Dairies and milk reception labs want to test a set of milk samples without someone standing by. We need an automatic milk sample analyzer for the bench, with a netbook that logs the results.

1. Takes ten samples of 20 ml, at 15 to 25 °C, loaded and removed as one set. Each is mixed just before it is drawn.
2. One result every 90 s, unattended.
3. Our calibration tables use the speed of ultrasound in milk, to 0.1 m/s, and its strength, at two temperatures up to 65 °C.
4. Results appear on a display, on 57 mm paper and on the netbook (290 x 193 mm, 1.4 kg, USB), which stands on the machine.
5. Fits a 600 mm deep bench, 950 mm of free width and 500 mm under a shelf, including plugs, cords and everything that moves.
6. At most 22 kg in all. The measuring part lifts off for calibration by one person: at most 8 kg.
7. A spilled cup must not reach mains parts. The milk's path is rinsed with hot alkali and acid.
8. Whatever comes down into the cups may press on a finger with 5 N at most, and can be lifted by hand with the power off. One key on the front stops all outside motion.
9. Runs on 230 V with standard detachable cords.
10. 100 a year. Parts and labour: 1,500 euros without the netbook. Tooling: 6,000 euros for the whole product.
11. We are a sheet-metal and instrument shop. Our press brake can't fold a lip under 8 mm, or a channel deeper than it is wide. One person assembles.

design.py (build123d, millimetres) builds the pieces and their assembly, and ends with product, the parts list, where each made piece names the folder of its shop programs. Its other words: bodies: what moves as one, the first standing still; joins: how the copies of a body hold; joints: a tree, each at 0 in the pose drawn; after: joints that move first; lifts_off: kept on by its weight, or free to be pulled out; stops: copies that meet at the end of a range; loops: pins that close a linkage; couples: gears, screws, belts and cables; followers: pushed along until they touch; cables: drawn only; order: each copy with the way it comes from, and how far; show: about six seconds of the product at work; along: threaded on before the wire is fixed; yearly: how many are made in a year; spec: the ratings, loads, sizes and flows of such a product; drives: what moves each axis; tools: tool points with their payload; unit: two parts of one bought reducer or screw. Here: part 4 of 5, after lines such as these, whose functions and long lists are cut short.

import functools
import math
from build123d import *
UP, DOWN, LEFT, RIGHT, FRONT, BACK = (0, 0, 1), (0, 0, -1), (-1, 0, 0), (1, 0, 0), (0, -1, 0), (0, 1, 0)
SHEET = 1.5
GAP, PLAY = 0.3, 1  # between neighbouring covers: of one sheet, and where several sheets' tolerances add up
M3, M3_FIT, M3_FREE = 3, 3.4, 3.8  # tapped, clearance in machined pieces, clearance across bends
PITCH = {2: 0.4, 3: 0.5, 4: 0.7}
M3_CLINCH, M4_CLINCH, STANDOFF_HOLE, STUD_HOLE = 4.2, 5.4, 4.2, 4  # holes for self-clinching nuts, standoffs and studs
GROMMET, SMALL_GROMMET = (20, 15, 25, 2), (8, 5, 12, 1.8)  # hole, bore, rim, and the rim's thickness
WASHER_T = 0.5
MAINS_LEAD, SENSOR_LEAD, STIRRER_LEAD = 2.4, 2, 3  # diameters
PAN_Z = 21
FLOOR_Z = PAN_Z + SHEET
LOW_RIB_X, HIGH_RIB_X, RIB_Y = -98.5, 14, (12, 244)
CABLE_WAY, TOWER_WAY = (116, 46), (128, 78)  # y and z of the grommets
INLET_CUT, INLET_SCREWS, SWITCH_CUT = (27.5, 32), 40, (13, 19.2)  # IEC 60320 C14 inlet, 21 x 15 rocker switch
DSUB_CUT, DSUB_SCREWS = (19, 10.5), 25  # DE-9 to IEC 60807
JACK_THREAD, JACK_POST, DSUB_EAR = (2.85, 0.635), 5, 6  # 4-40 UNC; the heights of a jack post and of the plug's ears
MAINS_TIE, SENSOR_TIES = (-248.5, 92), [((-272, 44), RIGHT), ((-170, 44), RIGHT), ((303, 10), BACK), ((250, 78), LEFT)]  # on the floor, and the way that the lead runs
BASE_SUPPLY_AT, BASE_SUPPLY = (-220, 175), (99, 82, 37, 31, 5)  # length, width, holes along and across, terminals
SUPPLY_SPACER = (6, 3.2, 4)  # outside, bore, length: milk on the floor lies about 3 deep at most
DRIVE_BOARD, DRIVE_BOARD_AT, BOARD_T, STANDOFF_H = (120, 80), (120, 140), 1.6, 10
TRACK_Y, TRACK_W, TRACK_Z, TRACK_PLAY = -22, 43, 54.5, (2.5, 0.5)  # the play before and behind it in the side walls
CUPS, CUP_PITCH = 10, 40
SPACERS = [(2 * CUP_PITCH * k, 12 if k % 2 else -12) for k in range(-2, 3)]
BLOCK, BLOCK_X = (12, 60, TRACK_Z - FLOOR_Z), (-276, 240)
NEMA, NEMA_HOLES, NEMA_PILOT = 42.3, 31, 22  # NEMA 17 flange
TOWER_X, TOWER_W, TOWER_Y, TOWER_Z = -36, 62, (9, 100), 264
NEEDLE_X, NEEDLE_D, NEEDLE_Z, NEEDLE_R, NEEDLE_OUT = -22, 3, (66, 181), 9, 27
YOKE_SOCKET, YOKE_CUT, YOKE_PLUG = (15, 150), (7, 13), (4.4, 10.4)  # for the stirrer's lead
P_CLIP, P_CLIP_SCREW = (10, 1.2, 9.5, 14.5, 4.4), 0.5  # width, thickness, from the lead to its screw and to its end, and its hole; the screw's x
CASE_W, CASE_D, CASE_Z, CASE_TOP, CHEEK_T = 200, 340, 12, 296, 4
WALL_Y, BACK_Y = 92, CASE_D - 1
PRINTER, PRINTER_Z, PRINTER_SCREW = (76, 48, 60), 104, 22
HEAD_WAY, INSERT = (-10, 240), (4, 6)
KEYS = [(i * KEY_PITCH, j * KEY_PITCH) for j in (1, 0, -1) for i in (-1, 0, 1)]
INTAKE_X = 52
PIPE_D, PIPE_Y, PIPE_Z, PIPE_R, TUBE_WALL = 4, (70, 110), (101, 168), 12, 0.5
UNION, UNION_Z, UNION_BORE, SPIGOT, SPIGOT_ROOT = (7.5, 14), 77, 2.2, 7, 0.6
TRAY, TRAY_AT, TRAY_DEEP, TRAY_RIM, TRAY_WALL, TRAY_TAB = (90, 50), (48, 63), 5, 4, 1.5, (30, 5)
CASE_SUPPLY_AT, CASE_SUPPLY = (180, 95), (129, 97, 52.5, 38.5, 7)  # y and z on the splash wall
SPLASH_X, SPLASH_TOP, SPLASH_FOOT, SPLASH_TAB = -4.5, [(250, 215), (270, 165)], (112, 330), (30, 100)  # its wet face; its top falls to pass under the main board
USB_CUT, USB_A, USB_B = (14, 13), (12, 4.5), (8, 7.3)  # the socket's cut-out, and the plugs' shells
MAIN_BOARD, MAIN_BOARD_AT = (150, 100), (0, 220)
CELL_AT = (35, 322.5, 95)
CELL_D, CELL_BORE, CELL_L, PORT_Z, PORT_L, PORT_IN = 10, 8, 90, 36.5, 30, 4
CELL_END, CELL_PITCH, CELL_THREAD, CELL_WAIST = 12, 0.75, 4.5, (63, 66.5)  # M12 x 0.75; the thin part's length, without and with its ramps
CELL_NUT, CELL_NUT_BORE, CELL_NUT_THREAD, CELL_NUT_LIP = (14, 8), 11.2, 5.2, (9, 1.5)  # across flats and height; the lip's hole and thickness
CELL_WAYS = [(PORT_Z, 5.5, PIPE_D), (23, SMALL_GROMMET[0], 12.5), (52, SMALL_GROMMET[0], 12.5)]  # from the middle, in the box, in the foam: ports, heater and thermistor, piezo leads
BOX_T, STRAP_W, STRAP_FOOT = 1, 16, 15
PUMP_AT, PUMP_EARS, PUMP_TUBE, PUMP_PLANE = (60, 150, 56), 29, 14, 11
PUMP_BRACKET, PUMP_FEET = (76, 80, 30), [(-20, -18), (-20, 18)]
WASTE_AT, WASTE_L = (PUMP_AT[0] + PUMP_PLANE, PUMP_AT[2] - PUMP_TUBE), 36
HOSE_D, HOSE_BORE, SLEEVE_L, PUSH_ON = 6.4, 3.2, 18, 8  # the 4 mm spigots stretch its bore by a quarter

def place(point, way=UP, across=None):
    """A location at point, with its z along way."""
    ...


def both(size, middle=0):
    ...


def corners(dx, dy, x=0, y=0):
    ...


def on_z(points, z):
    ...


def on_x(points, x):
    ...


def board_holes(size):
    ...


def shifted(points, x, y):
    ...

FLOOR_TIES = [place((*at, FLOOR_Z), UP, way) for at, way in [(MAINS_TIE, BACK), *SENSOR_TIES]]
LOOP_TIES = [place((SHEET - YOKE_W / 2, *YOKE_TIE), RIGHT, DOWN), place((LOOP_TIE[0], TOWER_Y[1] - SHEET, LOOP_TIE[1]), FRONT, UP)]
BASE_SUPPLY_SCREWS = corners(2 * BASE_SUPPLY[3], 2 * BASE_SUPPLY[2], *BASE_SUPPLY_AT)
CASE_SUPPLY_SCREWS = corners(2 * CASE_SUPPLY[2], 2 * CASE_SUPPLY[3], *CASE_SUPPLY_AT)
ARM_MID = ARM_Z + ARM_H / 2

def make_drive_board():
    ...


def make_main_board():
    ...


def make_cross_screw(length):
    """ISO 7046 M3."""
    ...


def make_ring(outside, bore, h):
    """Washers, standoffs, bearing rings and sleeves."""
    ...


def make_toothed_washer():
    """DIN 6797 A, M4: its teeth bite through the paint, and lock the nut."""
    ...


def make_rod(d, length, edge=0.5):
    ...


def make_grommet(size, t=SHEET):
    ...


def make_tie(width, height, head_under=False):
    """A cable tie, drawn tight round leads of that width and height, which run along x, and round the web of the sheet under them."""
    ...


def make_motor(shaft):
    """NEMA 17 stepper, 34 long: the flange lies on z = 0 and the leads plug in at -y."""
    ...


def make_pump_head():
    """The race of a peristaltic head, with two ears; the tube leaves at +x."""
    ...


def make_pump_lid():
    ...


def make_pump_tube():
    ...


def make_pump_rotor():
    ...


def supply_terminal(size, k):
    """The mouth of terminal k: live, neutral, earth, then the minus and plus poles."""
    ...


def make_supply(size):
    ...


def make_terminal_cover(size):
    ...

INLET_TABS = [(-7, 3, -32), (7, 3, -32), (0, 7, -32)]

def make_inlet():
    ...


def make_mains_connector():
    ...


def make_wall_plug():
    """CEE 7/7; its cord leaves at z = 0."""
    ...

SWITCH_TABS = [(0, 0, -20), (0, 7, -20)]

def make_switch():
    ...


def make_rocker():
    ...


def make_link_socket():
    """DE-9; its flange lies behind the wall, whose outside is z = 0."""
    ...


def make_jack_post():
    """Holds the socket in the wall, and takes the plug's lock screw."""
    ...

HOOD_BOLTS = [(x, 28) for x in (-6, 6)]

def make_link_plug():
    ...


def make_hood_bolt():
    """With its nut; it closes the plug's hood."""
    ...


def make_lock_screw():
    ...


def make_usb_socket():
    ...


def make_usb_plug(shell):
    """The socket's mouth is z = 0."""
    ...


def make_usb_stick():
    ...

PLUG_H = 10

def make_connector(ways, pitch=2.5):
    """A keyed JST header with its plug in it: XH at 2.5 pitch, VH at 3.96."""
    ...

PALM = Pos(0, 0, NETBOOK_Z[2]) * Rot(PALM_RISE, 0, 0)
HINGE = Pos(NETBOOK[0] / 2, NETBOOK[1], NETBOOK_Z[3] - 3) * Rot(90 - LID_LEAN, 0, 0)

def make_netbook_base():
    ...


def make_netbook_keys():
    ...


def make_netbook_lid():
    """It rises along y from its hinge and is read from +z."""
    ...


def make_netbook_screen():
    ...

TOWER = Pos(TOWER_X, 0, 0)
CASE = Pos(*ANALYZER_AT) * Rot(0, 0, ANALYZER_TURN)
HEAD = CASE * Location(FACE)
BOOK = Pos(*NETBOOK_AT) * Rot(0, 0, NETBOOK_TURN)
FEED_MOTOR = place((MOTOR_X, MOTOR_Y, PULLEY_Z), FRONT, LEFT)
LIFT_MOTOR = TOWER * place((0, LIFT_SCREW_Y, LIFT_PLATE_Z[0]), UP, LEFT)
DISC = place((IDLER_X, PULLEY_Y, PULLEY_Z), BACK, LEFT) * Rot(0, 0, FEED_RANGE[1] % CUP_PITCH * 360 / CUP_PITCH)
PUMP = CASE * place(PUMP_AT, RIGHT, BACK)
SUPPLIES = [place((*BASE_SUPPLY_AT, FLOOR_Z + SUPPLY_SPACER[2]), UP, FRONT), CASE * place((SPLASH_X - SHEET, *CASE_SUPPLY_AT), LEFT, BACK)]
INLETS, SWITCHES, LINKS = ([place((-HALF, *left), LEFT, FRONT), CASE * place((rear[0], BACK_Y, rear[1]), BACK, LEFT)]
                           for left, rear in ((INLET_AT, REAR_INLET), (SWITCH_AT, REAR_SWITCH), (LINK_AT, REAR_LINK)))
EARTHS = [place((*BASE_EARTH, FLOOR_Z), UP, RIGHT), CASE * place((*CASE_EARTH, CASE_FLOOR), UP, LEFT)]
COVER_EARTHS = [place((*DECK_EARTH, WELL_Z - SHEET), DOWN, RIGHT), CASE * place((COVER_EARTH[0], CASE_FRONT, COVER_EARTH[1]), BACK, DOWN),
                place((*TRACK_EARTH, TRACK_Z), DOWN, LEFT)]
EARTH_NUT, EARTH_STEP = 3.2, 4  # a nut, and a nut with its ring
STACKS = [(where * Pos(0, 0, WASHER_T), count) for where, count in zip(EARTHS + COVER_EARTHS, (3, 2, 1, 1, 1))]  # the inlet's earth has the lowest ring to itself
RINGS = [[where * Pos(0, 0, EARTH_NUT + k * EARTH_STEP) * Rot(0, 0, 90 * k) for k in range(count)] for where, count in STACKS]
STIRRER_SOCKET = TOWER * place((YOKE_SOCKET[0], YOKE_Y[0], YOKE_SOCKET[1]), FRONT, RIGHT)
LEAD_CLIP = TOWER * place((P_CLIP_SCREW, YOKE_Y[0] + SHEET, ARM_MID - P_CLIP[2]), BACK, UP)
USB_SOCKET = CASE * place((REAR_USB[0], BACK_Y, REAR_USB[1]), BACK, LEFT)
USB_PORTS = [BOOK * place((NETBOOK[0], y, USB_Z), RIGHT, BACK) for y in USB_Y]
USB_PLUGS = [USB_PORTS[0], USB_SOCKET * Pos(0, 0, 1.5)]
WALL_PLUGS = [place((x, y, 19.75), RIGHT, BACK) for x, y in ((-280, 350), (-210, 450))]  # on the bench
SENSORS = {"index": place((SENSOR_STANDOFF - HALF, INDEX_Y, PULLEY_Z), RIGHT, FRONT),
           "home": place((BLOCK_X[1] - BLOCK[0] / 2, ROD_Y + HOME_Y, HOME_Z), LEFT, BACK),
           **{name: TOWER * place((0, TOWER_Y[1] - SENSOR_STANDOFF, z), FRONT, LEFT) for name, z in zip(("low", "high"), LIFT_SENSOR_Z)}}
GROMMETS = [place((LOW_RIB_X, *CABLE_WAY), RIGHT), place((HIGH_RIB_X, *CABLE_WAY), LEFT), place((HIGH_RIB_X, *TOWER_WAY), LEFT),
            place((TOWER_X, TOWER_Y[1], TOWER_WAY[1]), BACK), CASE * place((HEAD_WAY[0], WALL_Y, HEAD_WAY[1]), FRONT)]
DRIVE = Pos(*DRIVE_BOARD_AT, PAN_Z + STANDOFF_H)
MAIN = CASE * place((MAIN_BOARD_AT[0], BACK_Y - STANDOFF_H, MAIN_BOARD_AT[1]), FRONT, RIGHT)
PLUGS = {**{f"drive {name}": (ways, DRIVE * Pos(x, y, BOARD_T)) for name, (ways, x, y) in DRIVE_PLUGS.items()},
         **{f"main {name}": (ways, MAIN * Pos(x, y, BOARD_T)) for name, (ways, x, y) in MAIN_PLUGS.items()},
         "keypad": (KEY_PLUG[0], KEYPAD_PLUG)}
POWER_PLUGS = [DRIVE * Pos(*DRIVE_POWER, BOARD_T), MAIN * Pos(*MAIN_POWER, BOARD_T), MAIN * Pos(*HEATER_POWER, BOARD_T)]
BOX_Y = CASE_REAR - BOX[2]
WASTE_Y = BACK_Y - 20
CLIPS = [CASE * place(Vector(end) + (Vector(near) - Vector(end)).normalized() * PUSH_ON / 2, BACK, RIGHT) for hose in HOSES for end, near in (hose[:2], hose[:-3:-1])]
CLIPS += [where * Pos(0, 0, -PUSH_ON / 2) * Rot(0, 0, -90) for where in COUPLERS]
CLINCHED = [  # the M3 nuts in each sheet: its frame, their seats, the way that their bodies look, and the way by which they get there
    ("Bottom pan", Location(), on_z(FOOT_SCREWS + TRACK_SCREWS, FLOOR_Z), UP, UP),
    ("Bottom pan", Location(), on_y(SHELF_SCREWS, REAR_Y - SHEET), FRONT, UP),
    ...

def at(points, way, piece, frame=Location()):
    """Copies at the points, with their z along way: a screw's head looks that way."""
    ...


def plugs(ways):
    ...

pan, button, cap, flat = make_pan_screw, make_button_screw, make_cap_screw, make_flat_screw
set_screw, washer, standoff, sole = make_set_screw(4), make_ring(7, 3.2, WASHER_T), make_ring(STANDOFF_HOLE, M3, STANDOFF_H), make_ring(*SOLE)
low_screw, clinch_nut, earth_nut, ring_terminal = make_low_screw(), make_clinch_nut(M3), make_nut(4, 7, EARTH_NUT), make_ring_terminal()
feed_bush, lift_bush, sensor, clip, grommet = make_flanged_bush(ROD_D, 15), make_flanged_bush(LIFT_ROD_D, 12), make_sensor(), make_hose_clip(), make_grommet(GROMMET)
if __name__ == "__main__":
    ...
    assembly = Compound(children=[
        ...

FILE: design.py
        *at(on_z(shifted(PUMP_FEET, *PUMP_AT[:2]), CASE_Z), DOWN, pan(M3, 6), CASE),  # Pump bracket screw
        PUMP * Rot(0, 0, 90) * make_motor(5),  # Pump motor-1
        PUMP * make_pump_head(),  # Pump head-1
        PUMP * make_pump_lid(),  # Pump lid-1
        PUMP * make_pump_tube(),  # Pump tube-1
        PUMP * make_pump_rotor(),  # Pump rotor-1
        *at([(0, y, 3) for y in (-PUMP_EARS, PUMP_EARS)], UP, pan(M3, 8), PUMP),  # Pump screw
        # electrics: the first copy is the base's, the second the analyzer's
        SUPPLIES[0] * make_supply(BASE_SUPPLY),  # Base supply-1
        SUPPLIES[1] * make_supply(CASE_SUPPLY),  # Analyzer supply-1
        SUPPLIES[0] * make_terminal_cover(BASE_SUPPLY),  # Base terminal cover-1
        SUPPLIES[1] * make_terminal_cover(CASE_SUPPLY),  # Analyzer terminal cover-1
        *at(on_z(BASE_SUPPLY_SCREWS, PAN_Z), DOWN, washer) + at(on_x(CASE_SUPPLY_SCREWS, SPLASH_X), RIGHT, washer, CASE),  # Supply washer
        *at(on_z(BASE_SUPPLY_SCREWS, FLOOR_Z), UP, make_ring(*SUPPLY_SPACER)),  # Supply spacer
        *at(on_z(BASE_SUPPLY_SCREWS, PAN_Z - WASHER_T), DOWN, pan(M3, 8)),  # Base supply screw
        *at(on_x(CASE_SUPPLY_SCREWS, SPLASH_X + WASHER_T), RIGHT, pan(M3, 4), CASE),  # Supply screw
        *[where * make_inlet() for where in INLETS],  # Mains inlet
        *[where * Pos(x, 0, 3) * make_cross_screw(8) for where in INLETS for x in both(INLET_SCREWS)],  # Inlet screw
        *[where * make_mains_connector() for where in INLETS],  # Mains connector
        *[where * make_wall_plug() for where in WALL_PLUGS],  # Wall plug
        *[where * make_switch() for where in SWITCHES],  # Mains switch
        *[where * make_rocker() for where in SWITCHES],  # Rocker
        *[where * Pos(0, 0, -SHEET) * make_rod(STUD_HOLE, 20) for where in EARTHS],  # Earth stud
        *[where * Pos(0, 0, -SHEET) * make_rod(STUD_HOLE, 12) for where in COVER_EARTHS],  # Cover earth stud
        *[where * make_toothed_washer() for where in EARTHS + COVER_EARTHS],  # Earth washer
        *[where * ring_terminal for stack in RINGS for where in stack],  # Earth terminal
        *[where * Pos(0, 0, k * EARTH_STEP) * earth_nut for where, count in STACKS for k in range(count + 1)],  # Earth nut
        *[where * make_link_socket() for where in LINKS],  # Link socket
        *[where * Pos(x, 0, 0) * make_jack_post() for where in LINKS for x in both(DSUB_SCREWS)],  # Jack post
        *[where * make_link_plug() for where in LINKS],  # Link plug
        *[where * place((x, 0, z), BACK) * make_hood_bolt() for where in LINKS for x, z in HOOD_BOLTS],  # Hood bolt
        *[where * Pos(x, 0, JACK_POST + DSUB_EAR) * make_lock_screw() for where in LINKS for x in both(DSUB_SCREWS)],  # Lock screw
        USB_SOCKET * make_usb_socket(),  # USB socket-1
        USB_PLUGS[0] * make_usb_plug(USB_A),  # USB plug-1
        USB_PLUGS[1] * make_usb_plug(USB_B),  # USB device plug-1
        *[where * grommet for where in GROMMETS],  # Grommet
        *at([(CELL_AT[0], BOX_Y, CELL_AT[2] + s * way[0]) for way in CELL_WAYS[1:] for s in (-1, 1)], FRONT, make_grommet(SMALL_GROMMET, BOX_T), CASE),  # Small grommet
        FLOOR_TIES[0] * make_tie(2 * MAINS_LEAD, MAINS_LEAD),  # Mains tie-1
        *[where * make_tie(SENSOR_LEAD, SENSOR_LEAD) for where in FLOOR_TIES[1:]],  # Sensor lead tie
        DRIVE * make_drive_board(),  # Drive board-1
        MAIN * make_main_board(),  # Main board-1
        *[where * Pos(x, y, -STANDOFF_H) * standoff for where, size in ((DRIVE, DRIVE_BOARD), (MAIN, MAIN_BOARD)) for x, y in board_holes(size)],  # Standoff
        *[where * Pos(x, y, BOARD_T) * pan(M3, 6) for where, size in ((DRIVE, DRIVE_BOARD), (MAIN, MAIN_BOARD)) for x, y in board_holes(size)],  # Board screw
        *[where * make_connector(2, 3.96) for where in POWER_PLUGS],  # Power connector
        *plugs(2),  # Two-way connector
        *plugs(3),  # Three-way connector
        *plugs(4),  # Four-way connector
        *plugs(10),  # Ten-way connector
        # netbook
        BOOK * make_netbook_base(),  # Netbook base-1
        BOOK * PALM * make_netbook_keys(),  # Netbook keys-1
        BOOK * HINGE * make_netbook_lid(),  # Netbook lid-1
        BOOK * HINGE * make_netbook_screen(),  # Netbook screen-1
        USB_PORTS[1] * make_usb_stick(),  # USB stick-1
    ])


# What the pieces are

BLACK, WHITE, GREY, BRIGHT = "#0c0c0e paint", "#e9e8e4 paint", "#cfd0d2 paint", "stainless steel"
MADE = {
    ("steel DC01", BLACK): ["Bottom pan", "Track cover", "Track channel", "Left deck", "Deck rim", "Right deck", "Low rib", "High rib", "Rear shelf", "Foot plate", "Tower casing",
                            "Tower side", "Tower cap", "Tower panel", "Yoke", "Stirrer plate", "Analyzer chassis", "Analyzer cover", "Nose"],
    ("steel DC01", WHITE): ["Printer fascia"],
    ("steel DC01", GREY): ["Intake hood", "Intake guard"],
    ("steel DC01", "zinc steel"): ["Motor bracket", "Belt clamp", "Pump bracket", "Cell strap"],
    ("aluminium 5052-H32", "#f1eee2 paint"): ["Rack top plate"],
    ("aluminium 5052-H32", "aluminium"): ["Cell box", "Splash wall"],
    ("aluminium 6061-T6", "aluminium"): ["End block", "Home block", "Carriage", "Idler block"],
    ("aluminium 6061-T6", "#101012 anodised"): ["Lift plate", "Slider", "Arm block", "Index disc"],
    ("stainless steel 304", BRIGHT): ["Flag", "Lift vane", "Rack driver", "Needle", "Intake pipe", "Waste pipe", "Stirrer rod", "Stirrer blade", "Cell tube", "Cell port"],
    ("stainless steel 303", BRIGHT): ["Idler shaft", "Bearing spacer", "Stirrer sleeve"],
    ("brass C360", "brass"): ["Wall bush", "Cell nut"],
    ("PPSU", "#c8923a plastic"): ["Piezo seat"],
    ("acetal (POM)", "white plastic"): ["Rack bottom plate", "Stop sleeve", "Nut plate"],
    ("ABS", "#8e9094 plastic"): ["Analyzer foot"],
    ("PPSU", "#cdb98f plastic"): ["Union"],
    ("phenolic laminate", "#8a4a1e plastic"): ["Rack spacer"],
    ("ABS", "#f6f6f4 plastic"): ["Track strip", "Base foot"],
    ("ABS", "#0e0e10 plastic"): ["Runner"],
    ("ABS V0", "#0e0e10 plastic"): ["Left cheek", "Right cheek"],
    ("PA12", "#d3d3d6 paint"): ["Head case"],
    ("PA12", WHITE): ["Paper lip"],
    ("PA12", BLACK): ["Drip tray"],
    ("resin", "#e6e6ee plastic"): ["Key"],
    ("PET", "#c5cee6 plastic"): ["Overlay"],
    ("PET", "clear"): ["Face film"],
    ("PP", "#ebe8d8 plastic"): ["Cup"],
    ("foam", "dark grey plastic"): ["Foam pad", "Foam frame"],
    ("FR4", "green"): ["Drive board", "Main board", "Key board"],
}
STANDARD = {
    "ISO7380 M3x6": ["Foot plate screw", "Rib screw", "Wall screw", "Deck screw", "Shelf screw", "Channel screw", "Track cover screw", "Bracket screw", "Feed motor screw", "Tower cap screw"],
    "ISO7380 M3x8": ["Block screw", "Belt clamp screw", "Lift plate screw", "Arm screw", "Head screw", "Driver screw"], "ISO7380 M3x10": ["Lead clip screw"],
    "ISO7045 M3x4": ["Supply screw"], "ISO7045 M3x8": ["Block sensor screw", "Stirrer plate screw", "Rack top screw", "Pump screw", "Base supply screw"],
    "ISO7045 M3x6": ["Flag screw", "Sensor screw", "Floor screw", "Front screw", "Guard screw", "Strap screw", "Pump bracket screw", "Splash wall screw", "Board screw"],
    "ISO7045 M4x8": ["Tower screw"], "ISO7045 M4x16": ["Base foot screw"], "ISO7045 M2x6": ["Stirrer motor screw"], "ISO7045 M2x3": ["Stirrer sleeve screw"],
    "ISO4762 M3x10": ["Lead nut screw", "Analyzer foot screw"], "ISO4762 M3x12": ["Lift motor screw"],
    "ISO10642 M3x8": ["Cheek screw"], "ISO10642 M3x10": ["Rack bottom screw"],
    "ISO4026 M3x4": ["Feed rod screw", "Lift rod screw", "Index disc screw"], "ISO4026 M3x5": ["Pulley screw"],
    "TAPPING 2.2x6.5": ["Paper lip screw", "Head board screw"], "INSERT M3x6": ["Head insert"], "MAGNET 10x2": ["Magnet"],
    "ISO7089 M3": ["Bracket washer", "Stirrer plate washer", "Supply washer"], "ISO4032 M2": ["Stirrer motor nut"], "ISO4032 M4": ["Earth nut"], "ISO4035 M8x1": ["Wall bush nut"],
    "CLINCH M4": ["Clinch nut"], "CLINCH M3": ["Small clinch nut"], "STANDOFF M3x10": ["Standoff"], "STANDOFF M3x3": ["Sensor standoff"],
    "STUD M4x20": ["Earth stud"], "STUD M4x12": ["Cover earth stud"],
    "ORING 7.5x2": ["End buffer"], "ORING 7.5x1": ["Cell seal"], "FOOT 8x3": ["Lift buffer"],
}
UNITS = {  # each piece with its material, finish and grams
    "hybrid stepper motor NEMA 17, 34 long, 1.3 A, 0.26 N m, with JST socket": [("Feed motor", "steel", "black paint", 216), ("Feed motor shaft", "steel", "steel", 4)],
    "stepper motor NEMA 17 with lead screw Tr8 x 2 x 100 and nut, 1.3 A, 0.26 N m": [("Lift motor", "steel", "black paint", 214), ("Lead screw", "steel", "steel", 35), ("Lead nut", "brass", "brass", 14)],
    "can stepper motor PM20L, 12 V, 3 mN m": [("Stirrer motor", "steel", "zinc steel", 26), ("Stirrer motor shaft", "steel", "steel", 1)],
    "peristaltic pump with NEMA 17 stepper motor, 0.26 N m, three rollers, 3 mm silicone tube": [
        ("Pump motor", "steel", "black paint", 216), ("Pump head", "PA6", "white plastic", 22), ("Pump lid", "PC", "clear", 5),
        ("Pump tube", "silicone", "white rubber", 2), ("Pump rotor", "steel", "steel", 9)],
    "stainless flanged ball bearing SF625-2Z, 5 x 16 x 5, flange 18": [("Bearing outer ring", "stainless steel 420", "steel", 4), ("Bearing inner ring", "stainless steel 420", "steel", 1.4)],
    "timing pulley GT2, 20 teeth, 6 mm belt, bore 5": [("Pulley", "aluminium", "aluminium", 6)],
    "timing belt GT2, round-tooth 2 mm, 6 wide, endless, 1180 long, 590 teeth": [("Belt", "rubber", "black rubber", 8.5)],
    "hardened and ground shaft 8 h6 x 523": [("Feed rod", "stainless steel 420", "ground steel", 205)],
    "hardened and ground shaft 6 h6 x 127": [("Lift rod", "stainless steel 420", "ground steel", 28)],
    "flanged plain bush 8 x 10 x 10, flange 15, plastic": [("Feed bush", "PA6", "dark grey plastic", 0.55)],
    "flanged plain bush 6 x 8 x 10, flange 12, plastic": [("Lift bush", "PA6", "dark grey plastic", 0.4)],
    "extra-low head screw M3 x 8, head 6 x 0.8": [("Panel screw", "steel", "blackened steel", 0.55), ("Yoke screw", "steel", "blackened steel", 0.55)],
    "countersunk screw ISO 7046 M3 x 12, cross recess": [("Needle clamp screw", "stainless steel 304", BRIGHT, 0.65)],
    "countersunk screw ISO 7046 M3 x 8, cross recess": [("Inlet screw", "steel", "blackened steel", 0.45)],
    "slotted spring pin ISO 8752 3 x 10, heavy duty, 6.32 kN": [("Spring pin", "spring steel", "blackened steel", 0.33)],
    "slotted optical home switch, 5 V, with three leads, output low while lit": [("Home switch", "PC", "black plastic", 1.5)],
    "enclosed power supply 12 V 50 W, 4.2 A, 99 x 82 x 30": [("Base supply", "aluminium", "aluminium", 230), ("Base terminal cover", "PC", "clear", 1.5)],
    "enclosed power supply 12 V 100 W, 8.5 A, 129 x 97 x 30": [("Analyzer supply", "aluminium", "aluminium", 340), ("Analyzer terminal cover", "PC", "clear", 2)],
    "IEC appliance inlet C14, 10 A, with fuse, screwed, 4.8 mm tabs": [("Mains inlet", "PA6", "black plastic", 18)],
    "IEC C13 connector of a mains cord, 10 A": [("Mains connector", "PVC", "black plastic", 30)],
    "CEE 7/7 plug of a mains cord, 10 A": [("Wall plug", "PVC", "black plastic", 38)],
    "mains rocker switch KCD1-101, 250 V 6 A, red": [("Mains switch", "PA6", "black plastic", 2.8), ("Rocker", "PA6", "#d8321e plastic", 0.9)],
    "toothed lock washer M4, DIN 6797 A, 4.3 x 8 x 0.5": [("Earth washer", "steel", "zinc steel", 0.12)],
    "ring terminal M4 for 0.5 to 1.5 mm2": [("Earth terminal", "copper", "tin", 0.6)],
    "D-sub DE-9 panel socket": [("Link socket", "steel", "zinc steel", 8)],
    "D-sub DE-9 plug with hood": [("Link plug", "ABS", "#7b7f88 plastic", 19), ("Hood bolt", "steel", "zinc steel", 0.9)],
    "D-sub jack post 4-40 UNC, 5 high": [("Jack post", "brass", "nickel", 0.9)],
    "D-sub lock screw 4-40 UNC x 9.5": [("Lock screw", "steel", "zinc steel", 0.7)],
    "panel socket, 4 ways at 2.5 pitch, 3 A, keyed, snap-in": [("Stirrer socket", "PA6", "black plastic", 0.7)],
    "cable plug, 4 ways at 2.5 pitch, 3 A, keyed": [("Stirrer plug", "PA6", "black plastic", 0.7)],
    "USB-B panel socket, snap-in": [("USB socket", "ABS", "black plastic", 5)],
    "USB-A plug of a moulded lead": [("USB plug", "PVC", "#d6d0bc plastic", 6)],
    "USB-B plug of a moulded lead": [("USB device plug", "PVC", "#d6d0bc plastic", 7)],
    "USB memory stick": [("USB stick", "ABS", "black plastic", 9)],
    "rubber grommet for a 20 mm hole, 20 x 15, 1.5 mm panel": [("Grommet", "rubber", "black rubber", 1.9)],
    "rubber grommet for an 8 mm hole, 8 x 5, 1 mm panel": [("Small grommet", "rubber", "black rubber", 0.4)],

    "cable tie 2.5 x 100, nylon, 80 N": [(f"{name} tie", "PA6", "black plastic", 0.3) for name in ("Yoke", "Tower", "Mains", "Sensor lead")],
    "nylon P-clip 3 mm, 10 wide, M4, black": [("Lead clip", "PA6", "black plastic", 0.5)],
    "self-adhesive rubber washer 10 x 18 x 1.5": [("Sole", "rubber", "light grey rubber", 0.3)],
    "plain aluminium spacer 6 x 3.2 x 4": [("Supply spacer", "aluminium", "aluminium", 0.22)],
    "self-adhesive EPDM foam strip 10 x 3, closed cells, 149 long": [("Side seal", "foam", "black rubber", 0.7)],
    "self-adhesive EPDM foam strip 10 x 3, closed cells, 253 long": [("Rear seal", "foam", "black rubber", 1.1)],
    "JST VH header with plug, 2 ways, 10 A": [("Power connector", "PA6", "white plastic", 1)],
    **{f"JST XH header with plug, {ways} ways, 3 A": [(f"{word}-way connector", "PA6", "white plastic", 0.2 * ways)]
       for word, ways in (("Two", 2), ("Three", 3), ("Four", 4), ("Ten", 10))},
    "key switch B3F-4050, 12 x 12, square head, 1.3 N": [("Key switch", "PA6", "black plastic", 1)],
    "LCD module 20 x 4 with green backlight and header, 98 x 60, 5 V": [("Display", "FR4", "black", 34), ("Display glass", "glass", "#62b060 plastic", 33)],
    "thermal printer module 58 mm, 12 V 2 A, serial, with paper sensor": [("Printer", "ABS", "black plastic", 120)],
    "thermal paper roll 57 x 30": [("Paper roll", "paper", "white plastic", 30)],
    "strip of thermal paper, 57 wide": [("Paper strip", "paper", "white plastic", 0.4)],
    "spring band hose clip for 6.4 hose, 5 wide": [("Hose clip", "stainless spring steel 301", BRIGHT, 0.55)],
    "straight barbed coupler for hose of 3 to 3.2 bore, polypropylene": [("Hose coupler", "PP", "white plastic", 0.2)],
    "silicone hose 3.2 x 6.4, 18 long": [("Hose sleeve", "silicone", "#e4e2dc rubber", 0.5)],
    "silicone hose 3.2 x 6.4, 230 long": [("Cell hose", "silicone", "#e4e2dc rubber", 6)],
    "silicone hose 3.2 x 6.4, 150 long": [("Pump hose", "silicone", "#e4e2dc rubber", 4)],
    "silicone hose 3.2 x 6.4, 140 long": [("Waste hose", "silicone", "#e4e2dc rubber", 4)],
    "piezo disc 8 x 1, 2 MHz": [("Piezo disc", "ceramic", "silver", 0.4)],
    "wrap-round polyimide foil heater 12 V 30 W, 32 x 62, with thermal fuse 102 C": [("Heater", "polyimide", "#b9772a plastic", 1.5)],
    "NTC thermistor 10k, pipe probe": [("Thermistor", "copper", "tin", 0.3)],
    "netbook 11.6 inch with battery": [("Netbook base", "ABS", "#141416 plastic", 900), ("Netbook keys", "ABS", "#232327 plastic", 60),
                                       ("Netbook lid", "ABS", "#09090c plastic", 210), ("Netbook screen", "glass", "#566c88 plastic", 180)],
}


def thread(start, end, d=M3, pitch=PITCH[M3], male=False):
    return {"male": male, "d": d, "pitch": pitch, "from": list(start), "to": list(end)}


def sockets(points, z0, z1, *size):
    return {"threads": [thread((x, y, z0), (x, y, z1), *size) for x, y in points]}


EXTRAS = {
    "Feed motor": sockets(corners(NEMA_HOLES, NEMA_HOLES), 0, -4.5), "Lift motor": sockets(corners(NEMA_HOLES, NEMA_HOLES), 0, -4.5),
    "Base supply": sockets(corners(2 * BASE_SUPPLY[2], 2 * BASE_SUPPLY[3]), 0, 2), "Analyzer supply": sockets(corners(2 * CASE_SUPPLY[2], 2 * CASE_SUPPLY[3]), 0, 2),
    "Link socket": sockets([(x, 0) for x in both(DSUB_SCREWS)], -SHEET, -SHEET - 3, *JACK_THREAD),
    "Jack post": {"threads": [thread((0, 0, 0), (0, 0, -6), *JACK_THREAD, True), thread((0, 0, JACK_POST), (0, 0, 0.5), *JACK_THREAD)]},
    "Lock screw": {"threads": [thread((0, 0, 0), (0, 0, -DSUB_EAR - 3.5), *JACK_THREAD, True)]},
    **{name: {"threads": [thread((0, 0, -1.65), (0, 0, -length), male=True)]} for name, length in (("Needle clamp screw", 12), ("Inlet screw", 8))},
    "Printer": {"threads": [thread((x, 0, 0), (x, -5.5, 0)) for x in (-PRINTER_SCREW, PRINTER_SCREW)]},
    "Pulley": {"threads": [thread((0, 2.5, 3.5), (0, 8, 3.5)), thread((2.5, 0, 3.5), (8, 0, 3.5))]},
    **{name: {"threads": [thread((0, 0, 0), (0, 0, -8), male=True)]} for name in ("Panel screw", "Yoke screw")},
    "Lead screw": {"threads": [thread((0, 0, 3), (0, 0, 100), 8, 2, True)]}, "Lead nut": {"threads": [thread((0, 0, -5), (0, 0, 10), 8, 2)]},
    "Cell tube": {"threads": [thread((0, 0, s * CELL_L / 2), (0, 0, s * (CELL_L / 2 - CELL_THREAD)), CELL_END, CELL_PITCH, True) for s in (-1, 1)]},
    "Cell nut": sockets([(0, 0)], 0, CELL_NUT_THREAD, CELL_END, CELL_PITCH), "Cell seal": {"material": "rubber EPDM"},
    "Stirrer sleeve screw": {"material": "stainless steel 304", "finish": BRIGHT},
    **{name: {"flexible": True} for name in ("Belt", "Grommet", "Small grommet", "Spring pin", "Hose clip", "Heater", "Lead clip", "Yoke tie", "Tower tie", "Mains tie", "Sensor lead tie")},
    "Face film": {"flexible": True}, "Side seal": {"flexible": True}, "Rear seal": {"flexible": True}, "Paper roll": {"prop": True}, "Paper strip": {"prop": True, "flexible": True},
    **{name: {"finish": "blackened steel"} for name in STANDARD["ISO7380 M3x6"] + STANDARD["ISO7380 M3x8"] + ["Cheek screw"]},
}
PIECES = {
    **{name: {"folder": name.lower().replace(" ", "_"), "material": material, "finish": finish} for (material, finish), names in MADE.items() for name in names},
    **{name: {"folder": "key", "material": "resin", "finish": finish} for name, finish in (("Stop key", "#d81e2c plastic"), ("Sample key", "#2fa9dd plastic"))},
    **{name: {"bought": size} for size, names in STANDARD.items() for name in names},
    **{name: {"bought": unit, "material": material, "finish": finish, "grams": grams} for unit, parts in UNITS.items() for name, material, finish, grams in parts},
}


# What holds them, and in which order they go together

def copies(name, last=1, first=1):
    return [f"{name}-{k}" for k in range(first, last + 1)]


def one(*names):
    return [f"{name}-1" for name in names]


def join(how, pieces, others):
    """Each piece with the other of its place in the list, or all with the one that is named."""
    return [[a, b, how] for a, b in zip(pieces, [others] * len(pieces) if isinstance(others, str) else others)]


def put(pieces, way=None, travel=30):
    pieces = [pieces] if isinstance(pieces, str) else pieces
    return {"put": pieces, "from": list(way), "travel": travel} if way else {"put": pieces}


def steer(pieces, *moves):
    return {"put": [pieces] if isinstance(pieces, str) else pieces, "path": [list(move) for move in moves]}


def laid(pieces, how="threaded"):
    return {"put": pieces, "in_place": how}


def group(name, *steps):
    return {"group": name, "steps": list(steps)}


def way_of(where, way=UP):
    return tuple(round(v, 4) for v in (where * Pos(*way)).position - where.position)


def along(way, travel):
    return [round(travel * v, 3) for v in way]


def clinch_nuts():
    """Each row of CLINCHED with the copies of its nuts."""
    count = 0
    for sheet, frame, points, way, out in CLINCHED:
        yield f"{sheet}-1", copies("Small clinch nut", count + len(points), count + 1), way_of(frame, way), way_of(frame, out)
        count += len(points)


def clinched(sheet):
    """A sheet is laid down and gets its nuts."""
    steps = [steer(nuts, along(way, 3), along(out, 300)) for copy, nuts, way, out in clinch_nuts() if copy == f"{sheet}-1"]
    return [put(f"{sheet}-1"), *steps]


def earth_stack(stud):
    """A toothed washer goes on the stud, then nuts and rings by turns."""
    counts = [count for _, count in STACKS]
    ring = sum(counts[:stud]) + 1
    stack = [f"Earth terminal-{ring + k // 2}" if k % 2 else f"Earth nut-{ring + stud + k // 2}" for k in range(2 * counts[stud] + 1)]
    return [f"Earth washer-{stud + 1}", *stack]


def earthed(pieces, way):
    return [put(piece, way, 300) for piece in pieces]


def connectors(board):
    """The copies of the signal connectors on that board."""
    words, counts, found = {2: "Two", 3: "Three", 4: "Four", 10: "Ten"}, {}, []
    for name, (ways, where) in PLUGS.items():
        counts[ways] = counts.get(ways, 0) + 1
        if name.startswith(board):
            found.append(f"{words[ways]}-way connector-{counts[ways]}")
    return found


CASE_RIGHT, CASE_LEFT, FORWARD, REARWARD = (way_of(CASE, way) for way in (RIGHT, LEFT, FRONT, BACK))
FACING, BEHIND = way_of(HEAD), way_of(HEAD, DOWN)
DRIVE_CONNECTORS, MAIN_CONNECTORS = connectors("drive") + one("Power connector"), connectors("main") + copies("Power connector", 3, 2)
KEY_CAPS = copies("Key", 2) + one("Stop key") + copies("Key", 5, 3) + one("Sample key") + copies("Key", 7, 6)
RACK_PIECES = one("Rack bottom plate", "Rack top plate") + [c for name in ("Rack spacer", "Rack bottom screw", "Rack top screw") for c in copies(name, len(SPACERS))]
HOSE_ENDS = 2 * one("Cell hose") + 2 * one("Pump hose") + 2 * one("Waste hose")
FLOOR_TIE_COPIES = one("Mains tie") + copies("Sensor lead tie", len(SENSOR_TIES))
OUT_OF_TRACK = ((0, 0, 20), (0, -90, 0))

JOINS = [
    # Nuts, studs and standoffs are self-clinching: the sheet flows into their groove, so their shanks need no interference
    *[pair for sheet, nuts, _, _ in clinch_nuts() for pair in join("press", nuts, sheet)],
    *join("press", copies("Clinch nut", 4) + copies("Standoff", 4) + copies("Sensor standoff", 2) + one("Earth stud"), "Bottom pan-1"),
    *join("press", copies("Sensor standoff", 6, 3), "Tower casing-1"),
    *join("press", copies("Cover earth stud", 3), one("Left deck", "Analyzer cover", "Track channel")),
    *join("press", copies("Head insert", 4), "Head case-1"),  # knurled, and melted in
    ["Tower side-1", "Tower casing-1", "weld"],  # TIG, stitched along the outside of the corner
    ["Deck rim-1", "Left deck-1", "weld"],  # TIG, water-tight along the whole seam
    *join("press", copies("Clinch nut", 8, 5), 2 * one("Tower casing") + 2 * one("Tower side")),
    *join("press", copies("Standoff", 8, 5) + ["Earth stud-2"], "Analyzer chassis-1"),
    *join("glue", one("Runner", "Track strip", "Lift buffer", "Overlay", "Face film"), ["Track channel-1", "Track cover-1", "Lift plate-2", "Head case-1", "Overlay-1"]),  # elastic adhesive
    *join("press", copies("Feed bush", 4), "Carriage-1"),
    *join("press", copies("Spring pin", 4), one("End block", "Home block", "Idler block", "Idler block")),
    *join("press", copies("End buffer", 4), 2 * copies("Feed rod", 2)),
    *join("press", copies("Lift bush", 4), "Slider-1"),
    *join("press", copies("Bearing inner ring", 2), "Idler shaft-1"),
    *join("rests", copies("Cup", CUPS), "Rack bottom plate-1"),
    ["Stirrer blade-1", "Stirrer rod-1", "weld"], ["Stirrer sleeve-1", "Stirrer rod-1", "solder"],  # TIG, then silver braze by torch
    *join("glue", copies("Sole", 8), copies("Base foot", 4) + copies("Analyzer foot", 4)),
    *join("glue", copies("Side seal", 2) + one("Rear seal"), "Left deck-1"),
    *join("glue", copies("Magnet", 4), "Printer fascia-1"), *join("magnet", copies("Magnet", 4), "Analyzer cover-1"),
    *join("rests", copies("Sole", 8, 5), 2 * one("Left deck") + 2 * one("Rear shelf")),
    *join("rests", one("Drip tray", "Paper strip", "Netbook base"), one("Nose", "Printer", "Right deck")),
    ["Paper strip-1", "Paper roll-1", "linked"], ["Needle-1", "Arm block-1", "clamp"], ["Pump lid-1", "Pump head-1", "press"],
    *join("glue", copies("Foam pad", 2) + one("Foam frame"), one("Cell box", "Foam frame", "Foam pad")),
    *join("solder", one("Intake pipe", "Waste pipe"), copies("Wall bush", 2)),  # silver braze by torch
    *join("weld", copies("Cell port", 2), "Cell tube-1"),  # laser welded and passivated, before anything is glued to the tube
    *join("glue", one("Heater", "Thermistor"), "Cell tube-1"),
    *join("glue", copies("Piezo disc", 2), copies("Piezo seat", 2)),
    *join("press", 2 * one("Hose sleeve"), one("Union", "Intake pipe")),
    *join("press", HOSE_ENDS, one("Intake pipe") + copies("Cell port", 2) + copies("Hose coupler", 2) + one("Waste pipe")),
    *join("press", copies("Hose coupler", 2), "Pump tube-1"),
    *join("clamp", copies("Hose clip", len(CLIPS)), HOSE_ENDS + 2 * one("Pump tube")),
    *join("tie", FLOOR_TIE_COPIES, "Bottom pan-1"), *join("tie", one("Yoke tie", "Tower tie"), one("Yoke", "Tower casing")),
    *join("solder", DRIVE_CONNECTORS, "Drive board-1"), *join("solder", MAIN_CONNECTORS, "Main board-1"),
    *join("solder", connectors("keypad") + copies("Key switch", len(KEYS)), "Key board-1"),
    *join("glue", KEY_CAPS, copies("Key switch", len(KEYS))),  # gap-filling epoxy, which sets with the head face down
    *join("snap", copies("Mains switch", 2) + one("USB socket", "Stirrer socket"), one("Bottom pan", "Analyzer chassis", "Analyzer chassis", "Yoke")),
    *join("snap", copies("Grommet", len(GROMMETS)), one("Low rib", "High rib", "High rib", "Tower casing", "Analyzer cover")),
    *join("snap", copies("Small grommet", 4), "Cell box-1"),
    # Plugs are pushed in by hand, and their contacts' springs hold them
    *join("press", copies("Mains connector", 2) + copies("Link plug", 2), copies("Mains inlet", 2) + copies("Link socket", 2)),
    *join("press", one("USB plug", "USB device plug", "USB stick", "Stirrer plug"), one("Netbook base", "USB socket", "Netbook base", "Stirrer socket")),
]

# The screws in pulleys, disc and stirrer, and those that hold the motors, the yoke and the arm, go in with medium thread locker
BASE_STEPS = [
    *clinched("Bottom pan"), put(copies("Clinch nut", 4), UP), put(copies("Standoff", 4) + one("Earth stud"), DOWN), put(copies("Sensor standoff", 2), LEFT),
    put(copies("Foot plate", 4), DOWN), put(copies("Foot plate screw", 4), DOWN), put(copies("Base foot", 4), DOWN), put(copies("Base foot screw", 4), DOWN), put(copies("Sole", 4), DOWN),
    put("Mains inlet-1", LEFT, 50), put(copies("Inlet screw", 2), LEFT), put("Link socket-1", RIGHT), put(copies("Jack post", 2), LEFT),
    *earthed(earth_stack(0)[:-2], UP), put("Home switch-1", RIGHT), put(copies("Sensor screw", 2), RIGHT),
    put(copies("Supply spacer", 4), UP, 120), put(one("Base supply", "Base terminal cover"), UP, 120),
    put(copies("Supply washer", 4), DOWN), put(copies("Base supply screw", 4), DOWN),
    group("drive board", put("Drive board-1"), put(DRIVE_CONNECTORS, UP)), put("@drive board", UP, 120), put(copies("Board screw", 4), UP, 120),
    group("low rib", *clinched("Low rib")), put("@low rib", UP, 120), put(copies("Rib screw", 2), DOWN), put("Grommet-1", LEFT),
]
FEED_STEPS = [
    group("guide", put("Carriage-1"), put(copies("Feed bush", 2), LEFT), put(copies("Feed bush", 4, 3), RIGHT),
          put("Flag-1", UP), put(copies("Flag screw", 2), UP), put(copies("Feed rod", 2), RIGHT, 300),
          put(copies("End buffer", 2), LEFT), put(copies("End buffer", 4, 3), RIGHT),
          group("end block", put("End block-1"), put("Spring pin-1", DOWN)),
          group("home block", put("Home block-1"), put("Spring pin-2", DOWN), put("Home switch-2", LEFT), put(copies("Block sensor screw", 2), LEFT)),
          put("@end block", LEFT), put("@home block", RIGHT), put(copies("Feed rod screw", 2), FRONT), put(copies("Feed rod screw", 4, 3), BACK)),
    put("@guide", UP, 120), put(copies("Block screw", 4), DOWN),
    # Each bearing is pressed on by its inner ring, with the shaft's head on the anvil.
    group("idler shaft", put("Idler shaft-1"), put(["Bearing outer ring-2", "Bearing inner ring-2"], FRONT, 60), put("Bearing spacer-1", FRONT, 60)),
    group("idler", put("Idler block-1"), put(copies("Spring pin", 4, 3), DOWN), put("@idler shaft", BACK, 60), put(one("Bearing outer ring", "Bearing inner ring"), FRONT, 40),
          put("Index disc-1", FRONT, 40), put("Index disc screw-1", way_of(DISC, BACK)),
          put("Pulley-2", FRONT), put("Pulley screw-3", UP), put("Pulley screw-4", RIGHT)),
    put("@idler", UP, 120), put(copies("Block screw", 6, 5), DOWN),
    group("feed drive", *clinched("Motor bracket"), put(one("Feed motor", "Feed motor shaft"), BACK), put(copies("Feed motor screw", 4), FRONT),
          put("Pulley-1", FRONT), put("Pulley screw-1", UP), put("Pulley screw-2", RIGHT)),
    put("@feed drive", UP, 120), put(copies("Bracket washer", 2), DOWN), put(copies("Bracket screw", 2), DOWN),
    # The belt goes on with the motor slid in, and is then set to 14 N a run: the motor's shaft bears twice that.
    laid(one("Belt"), "wound"), steer("Belt clamp-1", (0, 0, 4), (0, -14, 0), (0, 0, 100)), put(copies("Belt clamp screw", 4), UP, 100),
    # The channel's two screws are set in sealant
    group("channel", put("Track channel-1"), put("Cover earth stud-3", UP), *earthed(earth_stack(4), DOWN)), steer("@channel", (0, -2, 0), (0, 0, 100)),
    put(copies("Channel screw", 2), UP, 220), *earthed(earth_stack(0)[-2:], UP),  # its earth lead is nutted to the pan once it lies in place
]
TOWER_STEPS = [
    group("casing", *clinched("Tower casing"), put(copies("Sensor standoff", 6, 3), BACK), put("Tower side-1", RIGHT), put(copies("Clinch nut", 8, 5), UP),
          put(copies("Home switch", 4, 3), FRONT, 100), put(copies("Sensor screw", 6, 3), FRONT, 100), put("Grommet-4", BACK)),
    put("@casing", UP, 120), put(copies("Tower screw", 4), DOWN),
    group("high rib", *clinched("High rib")), put("@high rib", UP, 120), put(copies("Rib screw", 4, 3), DOWN), put(copies("Grommet", 3, 2), RIGHT),
    group("lift", put("Lift plate-1"), put(one("Lift motor", "Lead screw"), DOWN, 110), put(copies("Lift motor screw", 4), UP, 110),
          put(copies("Lift rod", 2), UP, 110), put("Lift rod screw-1", LEFT), put("Lift rod screw-2", RIGHT), put(copies("Stop sleeve", 2), UP, 130),
          group("nut", put("Nut plate-1"), put("Lead nut-1", DOWN), put(copies("Lead nut screw", 2), DOWN)), put("@nut", UP, 130),
          group("slider", put("Slider-1"), put(copies("Lift bush", 2), DOWN), put(copies("Lift bush", 4, 3), UP), put("Lift vane-1", BACK), put(copies("Flag screw", 4, 3), BACK)),
          put("@slider", UP, 120), group("top plate", put("Lift plate-2"), put("Lift buffer-1", DOWN)), put("@top plate", UP),
          put("Lift rod screw-3", LEFT), put("Lift rod screw-4", RIGHT),
          put("Tower panel-1", FRONT), put(copies("Panel screw", 2), LEFT), put(copies("Panel screw", 4, 3), RIGHT),
          group("yoke", put("Yoke-1"), put("Stirrer socket-1", FRONT), put("Arm block-1", FRONT), put(copies("Arm screw", 2), BACK, 60),
                put("Lead clip-1", BACK, 70), put("Lead clip screw-1", BACK, 70)),
          put("@yoke", FRONT, 70), put(copies("Yoke screw", 2), LEFT), put(copies("Yoke screw", 4, 3), RIGHT), laid(one("Yoke tie"), "tied")),
    steer("@lift", (0, -15, 0), (0, 0, 10), (0, -170, 0)), put(copies("Lift plate screw", 4), BACK), laid(one("Tower tie"), "tied"),
]
COVER_STEPS = [
    put(one("Mains switch", "Rocker"), LEFT), laid(FLOOR_TIE_COPIES, "tied"),
    group("left deck", put("Left deck-1"), put("Deck rim-1", LEFT), *clinched("Left deck")[1:], put("Cover earth stud-1", UP, 80), *earthed(earth_stack(2), DOWN)),
    steer("@left deck", (0, 0, 10), (0, -3, 0), (0, 0, 210)),
    group("right deck", *clinched("Right deck")), steer("@right deck", (0, 0, 70), (400, 0, 0)),
    put(copies("Wall screw", 2), LEFT), put(copies("Wall screw", 4, 3), RIGHT), put(copies("Deck screw", 4), UP, 200),
    put(copies("Side seal", 2), UP, 200), steer("Rear seal-1", (0, 0, 10), (0, -3, 0), (0, 0, 200)),
    put("Rear shelf-1", BACK), put(copies("Shelf screw", 3), BACK), put("Tower cap-1", UP), put(copies("Tower cap screw", 2), BACK),
    steer("Runner-1", *OUT_OF_TRACK), steer("Rack driver-1", *OUT_OF_TRACK), put(copies("Driver screw", 2), FRONT),
    put("Track cover-1", FRONT), put(copies("Track cover screw", 3), DOWN), steer("Track strip-1", *OUT_OF_TRACK),
]
SAMPLER_STEPS = [
    group("rack", put("Rack bottom plate-1"), put(copies("Rack spacer", 5), UP), put(copies("Rack bottom screw", 5), DOWN), put("Rack top plate-1", UP),
          put(copies("Rack top screw", 5), UP), put(copies("Cup", CUPS), UP, 50)),
    steer("@rack", *OUT_OF_TRACK), put("Needle-1", UP, 200), put("Needle clamp screw-1", FRONT, 60),
    group("stirrer", put("Stirrer plate-1"), put(one("Stirrer motor", "Stirrer motor shaft"), UP), put(copies("Stirrer motor screw", 2), UP), put(copies("Stirrer motor nut", 2), DOWN),
          group("paddle", put("Stirrer rod-1"), put("Stirrer blade-1", DOWN), put("Stirrer sleeve-1", UP)), put("@paddle", DOWN), put("Stirrer sleeve screw-1", RIGHT)),
    put("Stirrer plug-1", FRONT, 40), put("@stirrer", UP, 200), put("Stirrer plate washer-1", FRONT, 50), put("Stirrer plate screw-1", FRONT, 60),
]
CHASSIS_STEPS = [
    *clinched("Analyzer chassis"), put(copies("Standoff", 8, 5), REARWARD), put("Earth stud-2", DOWN), *earthed(earth_stack(1), UP),
    put(["Mains inlet-2", "USB socket-1"], REARWARD, 50), put(copies("Inlet screw", 4, 3), REARWARD), put(["Mains switch-2", "Rocker-2"], REARWARD),
    put("Link socket-2", FORWARD), put(copies("Jack post", 4, 3), REARWARD),
    group("waste outlet", put("Wall bush-2"), put("Waste pipe-1", REARWARD, 40)), put("@waste outlet", REARWARD), put("Wall bush nut-2", FORWARD),
    *[group(f"window {k}", put(f"Piezo seat-{k}"), put(f"Piezo disc-{k}", out), put(f"Cell seal-{k}", inward)) for k, out, inward in ((1, DOWN, UP), (2, UP, DOWN))],
    group("cell", put("Cell tube-1"), put(copies("Cell port", 2), FORWARD), laid(one("Heater"), "wound"), put("Thermistor-1", FORWARD, 40),
          put("@window 1", DOWN), put("Cell nut-1", DOWN), put("@window 2", UP), put("Cell nut-2", UP)),
    group("cell box", *clinched("Cell box"), put(copies("Small grommet", 4), FORWARD),
          put("Foam pad-1", REARWARD, 40), put("Foam frame-1", REARWARD, 40), put("@cell", REARWARD, 60), put("Foam pad-2", REARWARD),
          group("strap", *clinched("Cell strap")), put("@strap", FORWARD, 60), put("Strap screw-1", FORWARD, 60)),
    put("@cell box", FORWARD, 60), put(copies("Strap screw", 3, 2), REARWARD),
    group("main board", put("Main board-1"), put(MAIN_CONNECTORS, FORWARD)), put("@main board", FORWARD, 60), put(copies("Board screw", 8, 5), FORWARD, 60),
    group("splash wall", *clinched("Splash wall"), put(one("Analyzer supply", "Analyzer terminal cover"), CASE_LEFT),
          put(copies("Supply washer", 8, 5), CASE_RIGHT), put(copies("Supply screw", 4), CASE_RIGHT)),
    steer("@splash wall", along(FORWARD, 45), (0, 0, 300)), put(copies("Splash wall screw", 2), DOWN), put("Splash wall screw-3", REARWARD),
    group("pump", *clinched("Pump bracket"), put(one("Pump motor", "Pump head", "Pump lid", "Pump tube", "Pump rotor"), CASE_RIGHT, 50), put(copies("Pump screw", 2), CASE_RIGHT),
          put(copies("Hose coupler", 2), REARWARD), laid(copies("Hose clip", 8, 7), "opened")),
    put("@pump", UP, 300), put(copies("Pump bracket screw", 2), DOWN), laid(one("Pump hose", "Waste hose")), laid(copies("Hose clip", 6, 3), "opened"),
]
FRONT_STEPS = [
    *clinched("Analyzer cover"), put("Cover earth stud-2", FORWARD), *earthed(earth_stack(3)[:-2], REARWARD), put("Grommet-5", REARWARD, 260),
    put("Intake guard-1", FORWARD), put(copies("Guard screw", 3), FORWARD, 50),
    group("hood", *clinched("Intake hood")), put("@hood", UP, 160), put(copies("Front screw", 4, 3), REARWARD),
    group("intake", put("Wall bush-1"), put("Intake pipe-1", FORWARD, 40)), steer("@intake", along(FORWARD, 20.5), (0, 0, -16), along(FORWARD, 40)),
    put("Wall bush nut-1", REARWARD), put("Hose sleeve-1", DOWN), put("Union-1", DOWN),
    put("Printer-1", FORWARD, 60), put(copies("Front screw", 2), REARWARD),
    group("keypad", put("Key board-1"), put(copies("Key switch", len(KEYS)), FACING), put(connectors("keypad"), BEHIND)),
    group("head", put("Head case-1"), put(copies("Head insert", 4), REARWARD), put("Overlay-1", FACING), put("Face film-1", FACING), put(KEY_CAPS, BEHIND, 70),
          put("@keypad", BEHIND, 70), put(one("Display", "Display glass"), BEHIND, 70), put(copies("Head board screw", 8), BEHIND, 70)),
    put("@head", FORWARD), put(copies("Head screw", 4), REARWARD),
]
ANALYZER_STEPS = [
    group("front", *FRONT_STEPS),
    group("analyzer", *CHASSIS_STEPS, steer("@front", along(FORWARD, 18), (0, 0, 300)), put(copies("Floor screw", 4, 3), DOWN),
          *[steer(piece, along(REARWARD, 25), along(CASE_LEFT, 100)) for piece in earth_stack(3)[-2:]],  # the cover's earth lead, through the open side
          laid(one("Cell hose")), laid(copies("Hose clip", 2), "opened"),
          group("nose", *clinched("Nose")), put("@nose", FORWARD, 100), put(copies("Floor screw", 2), DOWN), steer("Drip tray-1", (0, 0, TRAY_DEEP + GAP), along(FORWARD, 100)),
          put(copies("Analyzer foot", 4), DOWN), put(copies("Analyzer foot screw", 4), DOWN), put(copies("Sole", 8, 5), DOWN),
          put("Left cheek-1", CASE_LEFT), put(copies("Cheek screw", 6), CASE_LEFT), put("Right cheek-1", CASE_RIGHT), put(copies("Cheek screw", 12, 7), CASE_RIGHT),
          steer("Paper roll-1", (0, 0, 40), along(FORWARD, 100)),
          group("fascia", put("Printer fascia-1"), put(copies("Magnet", 4), REARWARD), put("Paper lip-1", FACING), put(copies("Paper lip screw", 2), BEHIND)),
          put("@fascia", FORWARD, 100), laid(one("Paper strip"))),
    put("@analyzer", UP, 150), steer(one("Netbook base", "Netbook keys", "Netbook lid", "Netbook screen"), (0, 0, 5), (340, 0, 0)),
    put("Mains connector-1", LEFT), put(one("Link plug") + copies("Hood bolt", 2), LEFT), put(copies("Lock screw", 2), LEFT, 50),
    put(["Mains connector-2", "USB device plug-1"], REARWARD), put(["Link plug-2"] + copies("Hood bolt", 4, 3), REARWARD), put(copies("Lock screw", 4, 3), REARWARD, 50),
    put(one("USB plug", "USB stick"), RIGHT, 50),
    put(copies("Wall plug", 2), BACK),
]


# Leads and hoses

def mouth(where, point=(0, 0, 0), way=UP, body="base"):
    """Where a lead leaves a placed piece, and which way."""
    return body, (where * Pos(*point)).position, Vector(way_of(where, way))


def via(point, way=None, frame=Location(), body="base"):
    return body, (frame * Pos(*point)).position, way and Vector(way_of(frame, way))


def cable(d, finish, start, *rest, frame=Location()):
    """From one mouth to another, by way of points in frame, each alone or with its direction."""
    *middle, (body, point, way) = rest
    middle = [stop if isinstance(stop[0], str) else via(*stop, frame) if len(stop) == 2 else via(stop, None, frame) for stop in middle]
    stops = [start, *middle, (body, point, -way)]
    ways = [way or (stops[k + 1][1] - point).normalized() + (point - stops[k - 1][1]).normalized() for k, (body, point, way) in enumerate(stops)]
    return {"d": d, "finish": finish, "through": [[body, [round(v, 2) for v in point], [round(v, 3) for v in way.normalized()]] for (body, point, _), way in zip(stops, ways)]}


def plug(name, aside=0):
    return mouth(PLUGS[name][1], (aside, 0, PLUG_H))


def terminal(unit, k):
    return mouth(SUPPLIES[unit], supply_terminal((BASE_SUPPLY, CASE_SUPPLY)[unit], k), RIGHT)


def power(k, pole=0):
    """Pole -1 is the plug's pin 1, which is plus; pole 1 is its pin 2."""
    return mouth(POWER_PLUGS[k], (2 * pole, 0, PLUG_H))


def winding(where):
    return mouth(where, (0, -NEMA / 2 - 4, -29), FRONT)


def beam(name):
    return mouth(SENSORS[name], (-12.25, 0, 1.6), LEFT)


def ring(stud, k=0):
    return mouth(RINGS[stud][k], (17, 0, 1.6), RIGHT)


def across_ribs(dy, dz):
    return [via((x, CABLE_WAY[0] + dy, CABLE_WAY[1] + dz), RIGHT) for x in (LOW_RIB_X, HIGH_RIB_X)]


def out_of_tower(dx, dz):
    return [via((TOWER_X + dx, TOWER_Y[1], TOWER_WAY[1] + dz), BACK), via((HIGH_RIB_X, TOWER_WAY[0] - dx, TOWER_WAY[1] + dz), RIGHT)]


def tied(where, d, aside=0, body="base"):
    """A lead of that diameter passes through the tie."""
    return via((0, aside, d / 2), RIGHT, where, body)


def into_cell(z):
    return via((CELL_AT[0], BOX_Y, CELL_AT[2] + z), BACK, CASE)


def into_head(dx):
    return via((HEAD_WAY[0] + dx, WALL_Y, HEAD_WAY[1]), FRONT, CASE)


def mains_leads(unit, frame, routes):
    """Live by way of the switch, neutral, and earth to the stud and from there to the supply and the cover."""
    neutral, live, earth = (mouth(INLETS[unit], tab, DOWN) for tab in INLET_TABS)
    switch_in, switch_out = (mouth(SWITCHES[unit], tab, DOWN) for tab in SWITCH_TABS)
    first, second, cover = ring(unit), ring(unit, 1), ring(2 + unit)
    ends = [("brown", live, switch_in), ("brown", switch_out, terminal(unit, 0)), ("blue", neutral, terminal(unit, 1)),
            ("green", earth, first), ("green", second, terminal(unit, 2)), ("green", second, cover)]
    return [cable(MAINS_LEAD, f"{colour} plastic", a, *route, b, frame=frame) for (colour, a, b), route in zip(ends, routes)]


def stirrer_lead():
    """A sheathed, fine-stranded four-core lead. A clip and a tie hold it on the yoke, and a tie on the casing; between the ties it hangs in a loop
    of 20 radius, which rolls in the bay between the lift motor and the left wall, far below the lead screw."""
    def carried(*stops):
        return [via(point, way, TOWER, "arm") for point, way in stops]

    clipped = [via((0, y, STIRRER_LEAD / 2 + P_CLIP[1]), FRONT, LEAD_CLIP, "arm") for y in (P_CLIP[0] / 2, -P_CLIP[0] / 2)]
    return cable(STIRRER_LEAD, WHITE_LEAD, mouth(STIRRER_SOCKET, (0.1 - YOKE_CUT[0] / 2, ARM_MID - P_CLIP[2] - YOKE_SOCKET[1], -4.5), LEFT, "arm"), *clipped,
                 *carried(((-22, 7, 165), (-0.3, 0, 1)), ((-23.8, 7.5, 178), (-0.1, 0.15, 1)), ((-25.8, 15, 192), (0, 1, 0.9)), ((-25.8, 31, 197), BACK), ((-23.9, 56, 170), DOWN)),
                 tied(TOWER * LOOP_TIES[0], STIRRER_LEAD, body="arm"), *carried(((-23.9, 56, 148), DOWN), ((-25.3, 56, 125), DOWN), ((-25.3, 56, 58), DOWN), ((-25.3, 62, 44), (0, 1, -1))),
                 ((-23, 96.5, 79), (0.25, 0, 1)), tied(TOWER * LOOP_TIES[1], STIRRER_LEAD), ((-13, 92.5, 100), (1, -0.5, 0)), ((-4.5, 88, 89), DOWN),
                 *out_of_tower(-4, -2), via((125, 165, 84)), plug("drive stirrer"), frame=TOWER)


GREY_LEAD, BLACK_LEAD, WHITE_LEAD = "grey plastic", "black plastic", "#efece2 rubber"
SERVICE_LOOP = [((-285, 170, 24), BACK), ((-260, 242, 24), RIGHT), ((-145, 242, 24), RIGHT), ((-122, 222, 24), FRONT), ((-145, 204, 24), LEFT), ((-185, 232, 32), LEFT),
                (-235, 231, 58)]  # the left deck's earth lead is 470 long, so that the deck can be laid beside the base
MAINS_TAIL, LINK_TAIL, USB_TAIL = (0, 5, 57), (0, 0, 41), (0, 0, 31)
CABLES = [
    # outside
    cable(5.5, WHITE_LEAD, mouth(CASE, (INTAKE_X, PIPE_Y[0], UNION_Z), DOWN), (-154, 62, 177), (-146, 28, 160), ((-127, 10, 153), (1, -0.8, 0)),
          mouth(TOWER, (NEEDLE_X - NEEDLE_OUT + PUSH_ON, TRACK_Y, NEEDLE_Z[1]), LEFT, "arm")),  # the milk hose: silicone, 2.5 bore, pushed over union and needle
    cable(HOSE_D, WHITE_LEAD, mouth(CASE, (WASTE_AT[0], WASTE_Y + WASTE_L - PUSH_ON, WASTE_AT[1]), BACK), ((-143, 425, 120), DOWN), via((-105, 490, 4), FRONT)),  # to the drain
    cable(7, "black rubber", mouth(INLETS[0], MAINS_TAIL), ((-402, 78, 50), (0, 1, -0.3)), (-375, 220, 8), (-335, 325, 8), mouth(WALL_PLUGS[0], way=DOWN)),
    cable(7, "black rubber", mouth(INLETS[1], MAINS_TAIL), ((-279, 460, 160), DOWN), ((-270, 455, 70), DOWN), mouth(WALL_PLUGS[1], way=DOWN)),
    cable(5, "#7b7f88 plastic", mouth(LINKS[0], LINK_TAIL), ((-381, 66, 104), (0, 1, -0.5)), (-345, 230, 40), (-315, 400, 90), (-295, 438, 215), ((-262, 438, 262), (1, 0, 0.3)),
          mouth(LINKS[1], LINK_TAIL)),
    cable(3.5, "#ddd8c6 plastic", mouth(USB_PLUGS[0], USB_TAIL), (332, 122, 128), (339, 80, 107), (345, 40, 84), (347, 18, 58), (338, 12, 30), (305, 50, 8), (100, 300, 3),
          (-150, 400, 30), ((-215, 428, 205), (-0.3, 0, 1)), mouth(USB_PLUGS[1], USB_TAIL)),
    # base
    *mains_leads(0, Location(), [[((-270, 30, 78), (0, -0.6, 1))], [(-262, 30, 100), (-251, 62, 50), tied(FLOOR_TIES[0], MAINS_LEAD, MAINS_LEAD / 2)],
                                 [((-256, 64, 42), (1, 0.8, -1)), tied(FLOOR_TIES[0], MAINS_LEAD, -MAINS_LEAD / 2)], [((-261, 76, 46), (0, 1, -0.6))],
                                 [((-278, 127, 30), RIGHT), ((-250, 110, 36), RIGHT)], SERVICE_LOOP]),
    cable(MAINS_LEAD, "green plastic", ring(4), ((-315, -26, 38), (0, 0.5, -1)), ((-314.5, -5, 26), BACK), ((-314.5, 70, 26), BACK), ((-315, 92, 33), (0, 1, 0.3)), ring(0, 2)),
    *[cable(2.4, colour, terminal(0, k), ((-195, 104 - 3 * pole, 42), RIGHT), *across_ribs(4, -3 * pole), ((58 + 2 * pole, 145, 66), (1, 1, 0)), power(0, pole))
      for colour, k, pole in (("black plastic", 3, 1), ("red plastic", 4, -1))],
    cable(4, GREY_LEAD, mouth(LINKS[0], (0, 0, -10), DOWN), (-250, 52, 95), (-190, 75, 56), *across_ribs(-3, 2.5), ((60, 109, 66), RIGHT), plug("drive link")),
    cable(SENSOR_LEAD, GREY_LEAD, beam("index"), (-314, 32, 36), (-300, 43, 28), *[tied(where, SENSOR_LEAD) for where in FLOOR_TIES[1:3]], (-135, 85, 32), *across_ribs(-2, -4), ((80, 102, 70), RIGHT), plug("drive index")),
    cable(SENSOR_LEAD, GREY_LEAD, beam("home"), ((BLOCK_X[1], -56, 46), RIGHT), (288, -45, 36), *[tied(where, SENSOR_LEAD) for where in FLOOR_TIES[3:]], (205, 92, 45),
          ((172, 107, 66), LEFT), plug("drive home")),
    cable(4, GREY_LEAD, winding(FEED_MOTOR), ((250, 65, 98), (-1, 1.3, 0)), (135, 150, 88), plug("drive feed")),
    cable(4, GREY_LEAD, winding(LIFT_MOTOR), *out_of_tower(0, 4), (100, 160, 80), plug("drive lift")),
    cable(SENSOR_LEAD, BLACK_LEAD, beam("low"), ((-13, 95, 116), DOWN), ((-12.5, 91, 96), DOWN), ((-22, 88, 78), LEFT), *out_of_tower(4.5, -1), (95, 112, 78), plug("drive low")),
    cable(SENSOR_LEAD, BLACK_LEAD, beam("high"), ((-10, 94, 164), DOWN), ((-10, 90, 98), DOWN), ((-23, 87, 74), LEFT), *out_of_tower(2.5, -4.5), (110, 112, 80), plug("drive high")),
    stirrer_lead(),
